**Background**

Home cooks cut herbs, bacon and packaging with kitchen shears, but many can't get through crab shell, chicken joints or frozen fish. Their grip is too weak, and a knife slips on such food. We want kitchen shears that do both jobs and also crack small nuts and claws. They sell at a middle price, 30,000 a year.

**Goals**

- Cut soft food with one hand, along at least 60 mm of edge.
- Let a user who can squeeze with only 60 N put at least 450 N into hard food 30 mm ahead of the pivot, with the blades up to 30° open.
- Crack hazelnuts and crab claws up to 20 mm across.
- Give four fingers of a large hand room of at least 80 x 25 mm.
- Keep the closed grips at least 5 mm apart, so that they don't pinch skin.
- Stand unaided on a level worktop to drain.

**Constraints**

- Mass: 175 g at most.
- Closed, the shears fit a drawer space of 280 x 150 x 45 mm.
- Either handle takes 200 N toward the other, anywhere along its length, with no lasting bend or crack.
- They meet salt, acid juices and fat, and are washed by hand at up to 60 °C.
- Everything that can touch food complies with Regulation (EC) 1935/2004.
- The maker is a housewares firm. In its own works and at regular suppliers it has forging, pressing, machining, die casting, plastics moulding, woodworking, heat treatment, grinding, plating, polishing and assembly, and it buys standard hardware from catalogues.

The designer's answer:

## Where 450 N comes from

At 30 mm from the pivot, 450 N is a moment of 13.5 N·m. A 60 N squeeze needs a 225 mm lever for that. A standing adult, though, can easily lean on a worktop with 200 N through one palm.

| Way to reach 450 N | At the brief's limits | Verdict |
|---|---|---|
| Long handles, squeezed | 225 mm behind the pivot plus 60 mm of edge is 285 mm, before the handle extends past the hand | Too long for 280 mm |
| Linkage between handles and blades | A 105 mm lever gives 60 x 105 / 30 = 210 N, so the linkage must add 2.1 times. The handles then swing 64° for 30° of blade and part by a further 111 mm | Too wide for a small hand, and more joints to trap food |
| One handle on the table, palm on the other | At 30° open a vertical push acts 82 mm behind the pivot: 200 x 82 / 30 = 550 N | Chosen |

Each finger loop therefore ends in a flat plate 110 mm long, 28 mm wide in front and 38 mm at the rear. A concave side narrows it to 24 mm. The front 12 mm is a toe that runs on ahead of the loop, so that the tool stands. The plates slope 7.3° to the tool's long axis, so the blades point slightly upward when the lower plate lies on the table. Shut, the palm acts 120 mm behind the pivot, and at 30° open 82 mm. Both points lie over the lower plate, which spans 44 to 154 mm, so the push doesn't tip the tool.

An upper bound on the pivot load takes the lever of the shut blades, with the push at the far end of the plate, 168 mm back, and the food at the throat, 13 mm ahead: 200 x 168 / 13 = 2.6 kN from the food, plus the 200 N push, makes 2.8 kN.

## Blades that stay together

Food folds between blades that part. Each blade is pressed with a 0.6 mm bow away from the other between ride and tip, and a disc spring at the pivot pulls the pair nearly flat. They touch at the ride, just behind the pivot, and where the edges cross. I estimate a crossing force of 13 N at the tips and 40 N at the throat, still to be tested.

The blades are 2.5 mm strip, ground to about 2.3 mm at the pivot and tapering to 1.4 mm at the tip. Strip of 3 mm would add about 22 g (112 g x 0.5 / 2.5). Strip of 2 mm would save as much, but leave a 1.8 mm blade with under half the sideways stiffness (1.8³ / 2.3³ = 0.48).

The edges are ground at 40° to the face, with a 19° relief behind, and are sharp for 72 mm. The rear blade has 40 notches, 0.3 mm deep, to hold slippery food. Shut, each edge lies 0.6 mm inside the other blade's back.

## Cracker and stop in the shanks

The space between pivot and grips becomes a nutcracker: a smooth recess in the front shank and a tooth in the rear one, 31.5 mm behind the pivot. A 20 mm nut needs about 25° of opening.

The shanks are cranked by 7° into one plane. Two steel lugs behind the cracker then meet edge to edge and end the stroke, so the resin grips never touch. These grips are 6 mm apart in front and 17 mm at the rear.

The weakest section of the shanks is at the rear one's first scallop, 11.7 mm deep and 2.3 mm thick. With 200 N at the far end of the plate, 143 mm away, the stress is 200 x 143 / (2.3 x 11.7² / 6) = about 550 MPa, and somewhat more at the notch itself. Hardened 420 at 52 to 55 HRC yields above 1,300 MPa.

## Grips that carry a palm

A soft elastomer would feel better. But the plate spans about 90 mm, and at a modulus of 100 MPa the beam formula gives over 100 mm of sag under 200 N: it would fold. Rigid PP-GF30, at about 5,500 MPa, sags 2 to 3 mm. Its bending stress is (200 x 90 / 4) / (24 x 4.8² / 6) = about 49 MPa, against a strength of about 85 MPa. The toe sees less: 200 x 12 / (28 x 5² / 6) = about 21 MPa.

Each blade's tang runs the length of the inner bar, with a leg up the rear post and a spur up the front wall. Resin fills a 5 mm hole through it. The steel carries load from the plate's ends into the shank, cores the loop's thick parts and brings the centre of mass back over the lower plate.

## A pivot that sets its own force

A plain screw would let the blades come apart for washing, but its tightness would set the blade pressure, and it can work loose. I use a shoulder rivet. The shoulder seats on the rear blade, and its length fixes the disc's squeeze at 0.3 mm, or 110 N. The front blade turns on the 6.9 mm shoulder in a 7 mm hole. A nylon washer keeps the disc from rubbing on the head. The 2.8 kN upper bound shears the rivet's 5 mm tail at 2,800 / (π x 5² / 4) = about 143 MPa; its bending and the bearing pressure in the rear blade have yet to be worked out.

## Pieces, materials and processes

At 30,000 a year, dies and moulds pay.

| Piece | Material | Process | What it asks of the shape |
|---|---|---|---|
| Front and rear blade | Stainless 420 | Blank, crank and bow; ream the pivot hole; harden; grind, polish and sharpen | One strip thickness, rounded corners, 0.1 mm a side for grinding |
| Lower and upper handle | PP-GF30, food grade | Injection moulded over the tang, gated mid-plate | 0.75° draft both ways from the middle plane, no undercuts; one outer shape serves both |
| Rivet | Stainless 304 | Cold headed, hollow end annealed, shoulder ground, tail rolled over | Modest head, thin soft tail |
| Disc spring | Stainless 301 | Bought: DIN 2093 C, 14 x 7.2 x 0.35 | |
| Slip washer | Nylon 66 | Bought: 7.4 x 11 x 0.5 | |

## Putting it together

1. Finish both blades, then mould each handle round its tang.
2. Lay the halves together with the holes in line.
3. Put the nylon washer and then the disc on the rivet, hollow side toward the blade. Pass the rivet through the front blade and then the rear one.
4. Support the head and roll the tail over to a height stop, with the blades partly open.
5. Check the action and the tip overlap, then hone, clean and oil.

## Check against the brief

| Target | Verdict |
|---|---|
| One-handed cutting, 60 mm of edge | Edge met: 72 mm; cutting to be tested |
| 450 N at 30 mm, up to 30° open | Missed: the lever gives 550 N at 30° open, but the edges pass each other there at about 33°, before the food gets it. Thick food needs a wider opening, and beyond about 38° it gets less than 450 N. The blades must be narrower there; by how much, and whether they are then still stiff enough to keep their edges together, has to be worked out |
| 20 mm nuts | Room met; cracking to be tested |
| Finger room 80 x 25 mm | Met: about 94 x 32 mm |
| Grips 5 mm apart | Met: 6 mm at the narrowest |
| Stands on a level top | Expected, up to a slope of about 10°; to be tested |
| 175 g | Missed: blades 112 + handles 83 + pivot 4 = 199 g |
| 280 x 150 x 45 mm | Met: 248 x 133 x 38 mm |
| 200 N anywhere on a handle | Blades met, at 550 MPa against a yield above 1,300 MPa; pivot to be worked out in full, then tested with the resin |
| Salt, acid, fat, washing at 60 °C, food contact | To be tested on the chosen grades; hardened 420 can pit in salt, above all in the gaps at the pivot |
| Middle price | Not costed; needed before release |

The weak spots are my own trades:

- **Mass.** The excess is the price of blades stiff enough to keep their edges together and of steel in the loops. Strip of 2 mm would give 199 - 22 = 177 g, but blades under half as stiff, so the buyer must choose. Even that is 2 g too much, unless the narrower blades save it.
- **Standing.** Without its toe, the lower plate would end only about 2.5 mm ahead of the centre of mass, and a slope of about 2° could tip the tool. The toe carries the flat 10 mm further forward, which allows a slope of about 2° x 12.5 / 2.5 = 10°. The two toes weigh about 3 g. Draft also leaves a slight ridge along the plate, and the tool can lean 0.75° sideways.
- **Resin seam.** The melt fronts must meet somewhere round the loop, and the resin is weaker there. The gate sits mid-plate, so that they meet over the steel in the inner bar.
- **Rivet tail.** It could crack as it rolls if the anneal falls short. The first ones need checking for hardness and cracks.
- **Cleaning and pinching.** The blades don't come apart, so a trial must show whether washing clears the pivot of food. The steel lugs ahead of the grips do close fully. The stop must move beside the pivot, away from the fingers, and the lugs be cut back to 5 mm apart; the stop's higher load has to be worked out.

The model that follows doesn't have the narrower blades or the new stop yet. Its release waits for them, for the costing and for the sums and tests still open. Would you accept about 200 g, or do you prefer thinner blades that may fold soft food?

design.py (build123d, millimetres) builds the pieces and their assembly, and ends with product, the parts list, where each made piece names the folder of its shop programs. Its other words: bodies: what moves as one, the first standing still; joins: how the copies of a body hold; joints: a tree, each at 0 in the pose drawn; holds_by: the pair that keeps a setting, or hand, or load; lifted: off the floor for this move; flexible: thin and springy; stops: copies that meet at the end of a range; order: each copy with the way it comes from, and how far; show: about six seconds of the product at work; set: formed after fitting; yearly: how many are made in a year; spec: the ratings, loads, sizes and flows of such a product; turn: leaves its place by turning.

FILE: design.py
import functools
import math

from build123d import *


# Each half is built with the pivot at the origin, the tip toward +X, the cutting edge and
# the handle toward +Y, and the blade's edge and ride on Z = 0. Corners are (x, y, radius).


def tan(degrees):
    return math.tan(math.radians(degrees))


# Blades
STRIP_T, GRIND_STOCK = 2.5, 0.1
BLADE_T = STRIP_T - 2 * GRIND_STOCK
TAPER_X, TIP_T = 8, 1.4  # the outer face is ground thinner from the washer to the tip
# Bevels are (z at the outline, angle to the face)
EDGE_BEVEL = (0, 40)
FRONT_RELIEF, FRONT_CHAMFER = (-0.6, 19), (-0.9, 35)  # behind the edge, and along the back
REAR_RELIEF, REAR_CHAMFER = (-0.7, 19), (-1.2, 35)
TIP_X, TIP_R, SHOULDER_R = 85.5, 0.8, 2
FRONT_EDGE = [(-13, 8.5), (57, 6.2), (TIP_X, -4)]  # arcs through three points
FRONT_BACK = [(-12, -13), (38, -7), (TIP_X, -6.5)]
GUARD = 0.6  # shut, each edge lies this far inside the other blade's back
REAR_EDGE = [(x, -y - (GUARD if x > 0 else 0)) for x, y in FRONT_BACK]
REAR_BACK = [(x, -y - GUARD) for x, y in FRONT_EDGE]
EDGE_X = 13  # both edges are sharp from here to the tip
NOTCH_X, NOTCH_PITCH, NOTCH_W, NOTCH_DEPTH, NOTCHES = 18, 1.5, 1, 0.3, 40  # the rear edge is serrated to hold the food
HEEL = (10.5, 10.5, 2)  # the front bevel starts just beyond, at a step
THROAT, THROAT_X, THROAT_R = (-13, 15.2, 60), 8, 30  # the rear shank sweeps down into its edge
RUN_OUT = (-4, 20)  # the rear bevel fades out toward the pivot
RECESS = [(-24, 5, 6), (-40, 5, 10), (-44.5, 0, 2)]  # smooth jaw of the cracker
SCALLOPS = [(-25.5, 8, 4), (-31.5, 1.2, 1.8), (-39, 8.5, 3.5), (-44.5, 0, 2)]  # toothed jaw
LUG = [(-49.5, 0, 2), (-52.5, 9, 3)]  # the flats on Y = 0 meet as the closing stop
# The tang runs the length of the inner bar and sends a leg up the rear post and a spur up the front wall. They carry
# the palm's load, core the thick loop, and put the centre of mass over the lower plate.
TANG = [(-66, 9.5, 30), (-160.5, 11, 2), (-160.5, 48, 1.8), (-156.5, 48, 1.8), (-156.5, 14.5, 6), (-115, 17, 100), (-54, 20, 7)]
SPUR = [(-60, 48, 1.6), (-56.5, 49, 1.6), (-44, 26, 3), (-45.5, 21.2, 1.5)]
TANG_HOLE_AT, TANG_HOLE_D = (-52.5, 15.5), 5  # the resin keys through it
CRANK_X, CRANK_ANGLE = -33, 7  # behind this line the shanks are cranked into one plane
CRANK_END_X = CRANK_X - BLADE_T / 2 / tan(CRANK_ANGLE)
RIDE_END, RIDE_SLANT, RIDE_R = 24, 35, 20  # the ground ride fades out, with a radius, at a slanted line across the shank

# The set: each blade is bowed away from the other between its ride and its tip, and is a leaf spring. It is drawn as it
# sits when shut, touching at ride and tip only. The edges cross under 13 N at the tips and 40 N at the throat.
RIDE_X = -12
BOW, FREE_BOW = 0.12, 0.6  # the bow's height as it sits, and as it is pressed
BOW_ARC = [(RIDE_X, 0), ((RIDE_X + TIP_X) / 2, -BOW), (TIP_X, 0)]

# Pivot, from the front blade outward: disc spring, slip washer, rivet head
PIVOT_HOLE_D = 7
SHOULDER_D = PIVOT_HOLE_D - 0.1  # the front blade turns on it
TAIL_D, TAIL_BORE = 5, 3.6  # the tail's end is hollow and annealed, so that it rolls over without splitting or upsetting the shoulder
CURL_D, CURL_H, CURL_R, BORE_DEPTH = 7.5, 0.9, 0.8, 1.5
HEAD_D, HEAD_H, HEAD_R, NECK_R = 11.5, 3, 1.2, 0.2
WASHER_D, WASHER_BORE, WASHER_T, WASHER_DISH = 14, 7.2, 0.35, 0.45  # disc spring DIN 2093 C14
WASHER_SQUEEZE = 0.3  # 110 N; 0.1 either way changes that by a sixth at most
SLIP_D, SLIP_BORE, SLIP_T = 11, 7.4, 0.5
SLIP_Z = BLADE_T + WASHER_T + WASHER_DISH - WASHER_SQUEEZE
HEAD_Z = SLIP_Z + SLIP_T
SEAT_Z = 4 * BOW * RIDE_X * TIP_X / (TIP_X - RIDE_X) ** 2  # the shoulder seats on the rear blade's inner face

# Handles, parted on Z = 0
DRAFT = 0.75
REAR_X, POST_T, POST_R = -162.5, 8, 2
BAR_REAR, BAR_FRONT, CHIN = (REAR_X, 8.5), (-63, 3), (-52.5, 6)
NOSE, PLATE_FRONT, PLATE_REAR = (-39.5, 26.5), (-65, 65), (REAR_X, 52.5)
TOE = [(-62, 60.5, 2.5), (-53.3, 61.5, 1.5), (-53.3, 66.5, 1.5)]  # the plate runs on ahead of its wall, so that the tool stands
OPENING = [(-57, 25, 8), (-110, 22, 300), (REAR_X + POST_T, 15.5, 7)]
GUSSET_X = -67.5  # the front of the opening leans back to here and dies into the wall
LOOP_HALF_T = (4.2, 5.6)  # at the rear and at the nose
BAR_FLAT, BAR_SLOPE = (2.2, 3), 22  # half width of the bar's inner face, rear and front; slope of its flanks
PLATE_HALF_W, WALL_HALF_W = 19, 14
WAIST = [(-160.5, 18.5), (-136, 9), (-116, 7.3), (-95, 9.3), (-72, WALL_HALF_W)]  # concave side of the plate (x, z)
SECTION = [(-21, 3.2), (-9, 4.9), (0, 5.1), (3, 5), (21, 4.3)]  # (z, thickness) of plate and wall, flat in the middle and chamfered to the rims
GRIP_CHAMFER, GRIP_R = (3.5, 2.2), 1.5  # round the finger opening
WAIST_R, KNEE_R, FLANK_R, BLEND_R, CORNER_R, EDGE_R = 15, 11, 5, 2.5, 1, 0.8

# Held for press cutting, with the lower plate flat on the table
PLATE_SLOPE = math.degrees(math.atan2(PLATE_FRONT[1] - PLATE_REAR[1], PLATE_FRONT[0] - PLATE_REAR[0]))
PIVOT_HEIGHT = Vector(PLATE_FRONT).rotate(Axis.Z, -PLATE_SLOPE).Y
OPEN_ANGLE = 124.7  # the back of the front blade meets the upper handle's toe
FAR = 200


def stretch(arc, x0, x1):
    """Three points of the same circle, from x0 to x1."""
    circle = Edge.make_three_point_arc(*arc)
    c, r = circle.arc_center, circle.radius
    return [(x, c.Y - math.copysign(math.sqrt(r**2 - (x - c.X) ** 2), c.Y)) for x in (x0, (x0 + x1) / 2, x1)]


def rounded(face, corners):
    for x, y, radius in corners:
        face = face.fillet_2d(radius, [face.vertices().sort_by_distance((x, y))[0]])
    return face


def polygon(*corners):
    return rounded(Face(Wire.make_polygon([c[:2] for c in corners])), [c for c in corners if len(c) == 3])


def outline(corners, edge, back, heel_r):
    """A blade's profile: from the shoulder round shank and tang, along the edge to the tip, and home along the back."""
    with BuildLine(mode=Mode.PRIVATE) as line:
        Polyline(back[0], *[c[:2] for c in corners], edge[0])
        ThreePointArc(edge)
        Line(edge[-1], back[-1])
        ThreePointArc(back)
    return rounded(Face(line.wire()), [*corners, (*edge[0], heel_r), (*edge[-1], TIP_R), (*back[-1], TIP_R), (*back[0], SHOULDER_R)])


def front_outline():
    return outline(RECESS + LUG + TANG + SPUR + [HEEL], stretch(FRONT_EDGE, EDGE_X, TIP_X), FRONT_BACK, HEEL[2])


def rear_outline():
    return outline(SCALLOPS + LUG + TANG + SPUR + [THROAT], stretch(REAR_EDGE, THROAT_X, TIP_X), REAR_BACK, THROAT_R)


def to_tip(arc, x):
    return Wire([Edge.make_three_point_arc(*stretch(arc, x, TIP_X + 4))])


def front_edge():
    return to_tip(FRONT_EDGE, HEEL[0] + 0.8)


def rear_edge():
    edge = to_tip(REAR_EDGE, EDGE_X).edge()
    return Wire([Edge.make_tangent_arc(edge @ 0, -(edge % 0), RUN_OUT).reversed(), edge])


def back_line(arc):
    return Wire([Edge.make_three_point_arc(*stretch(arc, TIP_X + 4, arc[0][0] - 4))])


def wheel_pass(path, *section):
    """What a wheel of that section (inward, z) takes off along a path that has the metal on its right."""
    inward = (path % 0).cross(Vector(0, 0, 1))
    return Solid.sweep(Face(Wire.make_polygon([path @ 0 + inward * u + Vector(0, 0, z) for u, z in section])), path)


def bevel(path, z, angle):
    width = (BLADE_T + z) / tan(angle) + 0.5
    return wheel_pass(path, (-0.5, z + 0.5 * tan(angle)), (width, z - width * tan(angle)), (-0.5, z - width * tan(angle)))


def notches():
    """The three corners of each V in the rear edge, from the throat outward."""
    edge = to_tip(REAR_EDGE, NOTCH_X)
    places = [(edge @ u, edge % u) for u in (i * NOTCH_PITCH / edge.length for i in range(NOTCHES))]
    return [(at - way * NOTCH_W / 2, at + way.cross(Vector(0, 0, NOTCH_DEPTH)), at + way * NOTCH_W / 2) for at, way in places]


def blade(profile, edge, back, relief, chamfer, hole_d):
    with BuildPart() as part:
        extrude(profile, STRIP_T, both=True)
        # seen from the edge: the bow, the ride and the crank
        with BuildSketch(Plane.XZ):
            with BuildLine():
                ThreePointArc(BOW_ARC)
                Polyline(BOW_ARC[-1], (TIP_X, -TIP_T), (TAPER_X, -BLADE_T), (CRANK_X - GRIND_STOCK / tan(CRANK_ANGLE), -BLADE_T),
                         (CRANK_END_X, -STRIP_T / 2), (-FAR, -STRIP_T / 2), (-FAR, STRIP_T / 2), (CRANK_END_X, STRIP_T / 2),
                         (CRANK_X, GRIND_STOCK), (RIDE_X, GRIND_STOCK), BOW_ARC[0])
            make_face()
        extrude(amount=FAR, both=True, mode=Mode.INTERSECT)
        with BuildSketch(Plane.XZ.rotated((0, 0, -RIDE_SLANT))):
            with Locations((-RIDE_END - RIDE_R, 0)):
                SlotOverall(FAR, 2 * RIDE_R, align=(Align.MIN, Align.MIN))
        extrude(amount=FAR, both=True, mode=Mode.SUBTRACT)
        Hole(hole_d / 2)
        with Locations(TANG_HOLE_AT):
            Hole(TANG_HOLE_D / 2)
        add([bevel(edge, *relief), bevel(edge, *EDGE_BEVEL), bevel(back, *chamfer)], mode=Mode.SUBTRACT)
    return part.part


@functools.cache
def make_front_blade():
    return blade(front_outline(), front_edge(), back_line(FRONT_BACK), FRONT_RELIEF, FRONT_CHAMFER, PIVOT_HOLE_D)


@functools.cache
def make_rear_blade():
    with BuildPart() as part:
        add(blade(rear_outline(), rear_edge(), back_line(REAR_BACK), REAR_RELIEF, REAR_CHAMFER, TAIL_D))
        grooves = []
        for left, root, right in notches():  # each runs up the edge's bevel and out into the relief
            way = (root - (left + right) / 2).normalized() - Vector(0, 0, tan(EDGE_BEVEL[1]))
            grooves.append(Solid.extrude(Face(Wire.make_polygon([left * 1.2 - root * 0.2, root, right * 1.2 - root * 0.2])), way * BLADE_T))
        add(grooves, mode=Mode.SUBTRACT)
    return part.part


def contour():
    """The handle's outer faces, drafted both ways from the parting plane."""
    corners = [(*CHIN, CORNER_R), (*NOSE, CORNER_R), *TOE, (*PLATE_REAR, CORNER_R), (*BAR_REAR, CORNER_R)]
    with BuildPart() as part:
        extrude(polygon((*BAR_FRONT, WAIST_R), *corners), PLATE_HALF_W + 1, taper=DRAFT)
        mirror(about=Plane.XY)
    return part.part


def press_plate():
    """The flat that the palm presses, and the front wall that carries it."""
    rear, nose = (Vector(p) * 2 - Vector(PLATE_FRONT) for p in (PLATE_REAR, NOSE))
    room = polygon((*PLATE_FRONT, KNEE_R), (rear.X, rear.Y), (rear.X, nose.Y), (nose.X, nose.Y)).outer_wire()
    inside = Solid.make_loft([Pos(0, 0, z) * room.offset_2d(-t) for z, t in SECTION], ruled=True)
    with BuildPart() as part:
        with BuildSketch(Plane.XZ):
            with BuildLine():
                Spline(WAIST)
                Polyline(WAIST[-1], (0, WALL_HALF_W), (0, -WALL_HALF_W), (WAIST[-1][0], -WALL_HALF_W),
                         (REAR_X - 1, -PLATE_HALF_W), (REAR_X - 1, WAIST[0][1]), WAIST[0])
            make_face()
            fillet(vertices().sort_by_distance(WAIST[0])[0], CORNER_R)
            fillet(vertices().filter_by_position(Axis.X, WAIST[-1][0] - 1, WAIST[-1][0] + 1), WAIST_R)
        extrude(amount=-FAR)
        add(contour(), mode=Mode.INTERSECT)
        add(inside, mode=Mode.SUBTRACT)
        sides = faces().filter_by(lambda f: abs(f.normal_at().Z) > 0.7)
        fillet([e for e in edges() if sum(e in f.edges() for f in sides) == 1], EDGE_R)
    return part.part


def loop():
    """Inner bar, rear post and the gusset behind the front wall."""
    top, rear = PLATE_FRONT[1] + 5, REAR_X - 0.3
    side = Plane((REAR_X, 0, LOOP_HALF_T[0]), z_dir=(LOOP_HALF_T[0] - LOOP_HALF_T[1], 0, NOSE[0] - REAR_X))
    a, b = Vector(*BAR_REAR, BAR_FLAT[0]), Vector(*BAR_FRONT, BAR_FLAT[1])
    flank = Plane(a, z_dir=(b - a).cross(Vector(0, 1, tan(BAR_SLOPE))))
    with BuildPart() as part:
        extrude(polygon((rear, 0), (0, 0), (0, top), (GUSSET_X, top), *OPENING, (REAR_X + POST_T, top), (rear, top)),
                LOOP_HALF_T[1] + 2, taper=DRAFT)
        split(bisect_by=side, keep=Keep.BOTTOM)
        split(bisect_by=flank, keep=Keep.BOTTOM)
        fillet(edges().sort_by_distance((OPENING[1][0], BAR_REAR[1], LOOP_HALF_T[1]))[0], FLANK_R)
        x, y = OPENING[1][:2]
        chamfer(edges().sort_by_distance((x, y, LOOP_HALF_T[1]))[0], *GRIP_CHAMFER, reference=faces().sort_by(Axis.Z)[-1])
        fillet([edges().sort_by_distance((x, y - GRIP_CHAMFER[0] * k, LOOP_HALF_T[1] * z))[0] for k, z in ((1, 1), (0, 0.5))], GRIP_R)
        fillet(edges().sort_by_distance((rear, OPENING[0][1], LOOP_HALF_T[0]))[0], POST_R)
        mirror(about=Plane.XY)
        add(contour(), mode=Mode.INTERSECT)
    return part.part


@functools.cache
def grip():
    with BuildPart() as part:
        add(press_plate())
        add(loop())
        fillet(edges(Select.NEW), BLEND_R)
    return part.part


def handle(insert):
    with BuildPart() as part:
        add(grip())
        add(insert, mode=Mode.SUBTRACT)
    return part.part


def make_lower_handle():
    return handle(make_front_blade())


def make_upper_handle():
    return handle(make_rear_blade())


def make_rivet():
    """As set, with the rear blade clamped between its shoulder and its rolled tail."""
    steps = [(HEAD_D, HEAD_Z, HEAD_H), (SHOULDER_D, SEAT_Z, HEAD_Z - SEAT_Z), (TAIL_D, -BLADE_T, BLADE_T + SEAT_Z),
             (CURL_D, -BLADE_T - CURL_H, CURL_H)]
    with BuildPart() as part:
        with BuildSketch(Plane.XZ):
            for d, z, h in steps:
                with Locations((0, z)):
                    Rectangle(d / 2, h, align=Align.MIN)
            fillet(vertices().sort_by_distance((SHOULDER_D / 2, HEAD_Z))[0], NECK_R)
        revolve(axis=Axis.Z)
        with Locations(Plane.YX.offset(BLADE_T + CURL_H)):
            Hole(TAIL_BORE / 2, BORE_DEPTH)
        fillet(edges().group_by(Axis.Z)[-1], HEAD_R)
        fillet(edges().group_by(Axis.Z)[0], CURL_R)
    return part.part


def make_spring_washer():
    """Dished, and drawn free: the slip washer under the rivet's head flattens it by WASHER_SQUEEZE."""
    with BuildPart() as part:
        with BuildSketch(Plane.XZ):
            Polygon((WASHER_D / 2, 0), (WASHER_D / 2, WASHER_T), (WASHER_BORE / 2, WASHER_DISH + WASHER_T), (WASHER_BORE / 2, WASHER_DISH), align=None)
        revolve(axis=Axis.Z)
    return part.part


def make_slip_washer():
    with BuildPart() as part:
        Cylinder(SLIP_D / 2, SLIP_T, align=(Align.CENTER, Align.CENTER, Align.MIN))
        Hole(SLIP_BORE / 2)
    return part.part


if __name__ == "__main__":
    upper = Pos(0, 0, PIVOT_HEIGHT) * Rot(0, -PLATE_SLOPE, 0) * Rot(90, 0, 0)
    lower = upper * Rot(180, 0, 0)
    assembly = Compound(children=[
        lower * make_front_blade(),  # Front blade-1
        lower * make_lower_handle(),  # Lower handle-1
        upper * make_rear_blade(),  # Rear blade-1
        upper * make_upper_handle(),  # Upper handle-1
        upper * Pos(0, 0, BLADE_T) * make_spring_washer(),  # Spring washer-1
        upper * Pos(0, 0, SLIP_Z) * make_slip_washer(),  # Slip washer-1
        upper * make_rivet(),  # Rivet-1
    ])

PIVOT = {"at": [0, 0, PIVOT_HEIGHT], "axis": [0, 1, 0]}
PALM = ((Vector(PLATE_FRONT) + Vector(PLATE_REAR)) / 2).rotate(Axis.Z, PLATE_SLOPE)

product = {
    "name": "Press-cut kitchen shears",
    "yearly": 30000,
    "pieces": {
        "Front blade": {"folder": "front_blade", "material": "stainless steel 420", "finish": "stainless steel"},
        "Rear blade": {"folder": "rear_blade", "material": "stainless steel 420", "finish": "stainless steel"},
        "Lower handle": {"folder": "lower_handle", "material": "PP-GF30", "finish": "#333338 plastic"},
        "Upper handle": {"folder": "upper_handle", "material": "PP-GF30", "finish": "#333338 plastic"},
        "Rivet": {"folder": "rivet", "material": "stainless steel 304", "finish": "stainless steel", "set": True},
        "Spring washer": {"bought": "disc spring DIN 2093 C, 14 x 7.2 x 0.35, stainless, 114 N", "material": "stainless spring steel 301",
                          "finish": "stainless steel", "grams": 0.31, "flexible": True},
        "Slip washer": {"bought": "plastic washer 7.4 x 11 x 0.5, nylon", "material": "pa66", "finish": "white nylon", "grams": 0.03},
    },
    "bodies": {"lower half": ["Front blade-1", "Lower handle-1", "Spring washer-1"],  # the disc's rim grips the blade; it slips on the nylon
               "upper half": ["Rear blade-1", "Upper handle-1", "Rivet-1", "Slip washer-1"]},
    "joins": [["Lower handle-1", "Front blade-1", "overmould"], ["Upper handle-1", "Rear blade-1", "overmould"],
              ["Rivet-1", "Rear blade-1", "stake"]],
    "joints": [{"name": "open", "type": "hinge", "on": "lower half", "moves": "upper half", **PIVOT, "range": [0, OPEN_ANGLE],
                "holds_by": ["Spring washer-1", "Slip washer-1"],  # most of the friction is between the blades that they press together
                "lifted": True}],
    "stops": [{"joint": "open", "at": 0, "between": ["Rear blade-1", "Front blade-1"]},
              {"joint": "open", "at": OPEN_ANGLE, "between": ["Front blade-1", "Upper handle-1"]}],
    "order": [{"put": ["Front blade-1"]}, {"put": ["Lower handle-1"], "from": [-1, 0, 0], "travel": 130},  # each handle is moulded round its tang
              {"group": "rear half", "steps": [{"put": ["Rear blade-1"]}, {"put": ["Upper handle-1"], "from": [-1, 0, 0], "travel": 130}]},
              {"put": ["@rear half"], "turn": {**PIVOT, "angle": 20}, "from": [0, 1, 0], "travel": 40},
              {"put": ["Spring washer-1"], "from": [0, -1, 0], "travel": 20},
              {"put": ["Slip washer-1"], "from": [0, -1, 0], "travel": 20},
              {"put": ["Rivet-1"], "from": [0, -1, 0], "travel": 25}],
    "show": [{"move": {"open": 70}, "seconds": 1.5}, {"move": {"open": 0}, "seconds": 1.5},
             {"move": {"open": 35}, "seconds": 0.8}, {"move": {"open": 0}, "seconds": 0.7},
             {"move": {"open": 35}, "seconds": 0.8}, {"move": {"open": 0}, "seconds": 0.7}],
    "spec": {"size": [250, 38, 130], "grams": 199,
             "loads": [{"on": "Upper handle-1", "newtons": 200, "way": [0, 0, -1], "at": [PALM.X, 0, PIVOT_HEIGHT + PALM.Y]},
                       {"joint": "open", "newtons": 150}]},
}
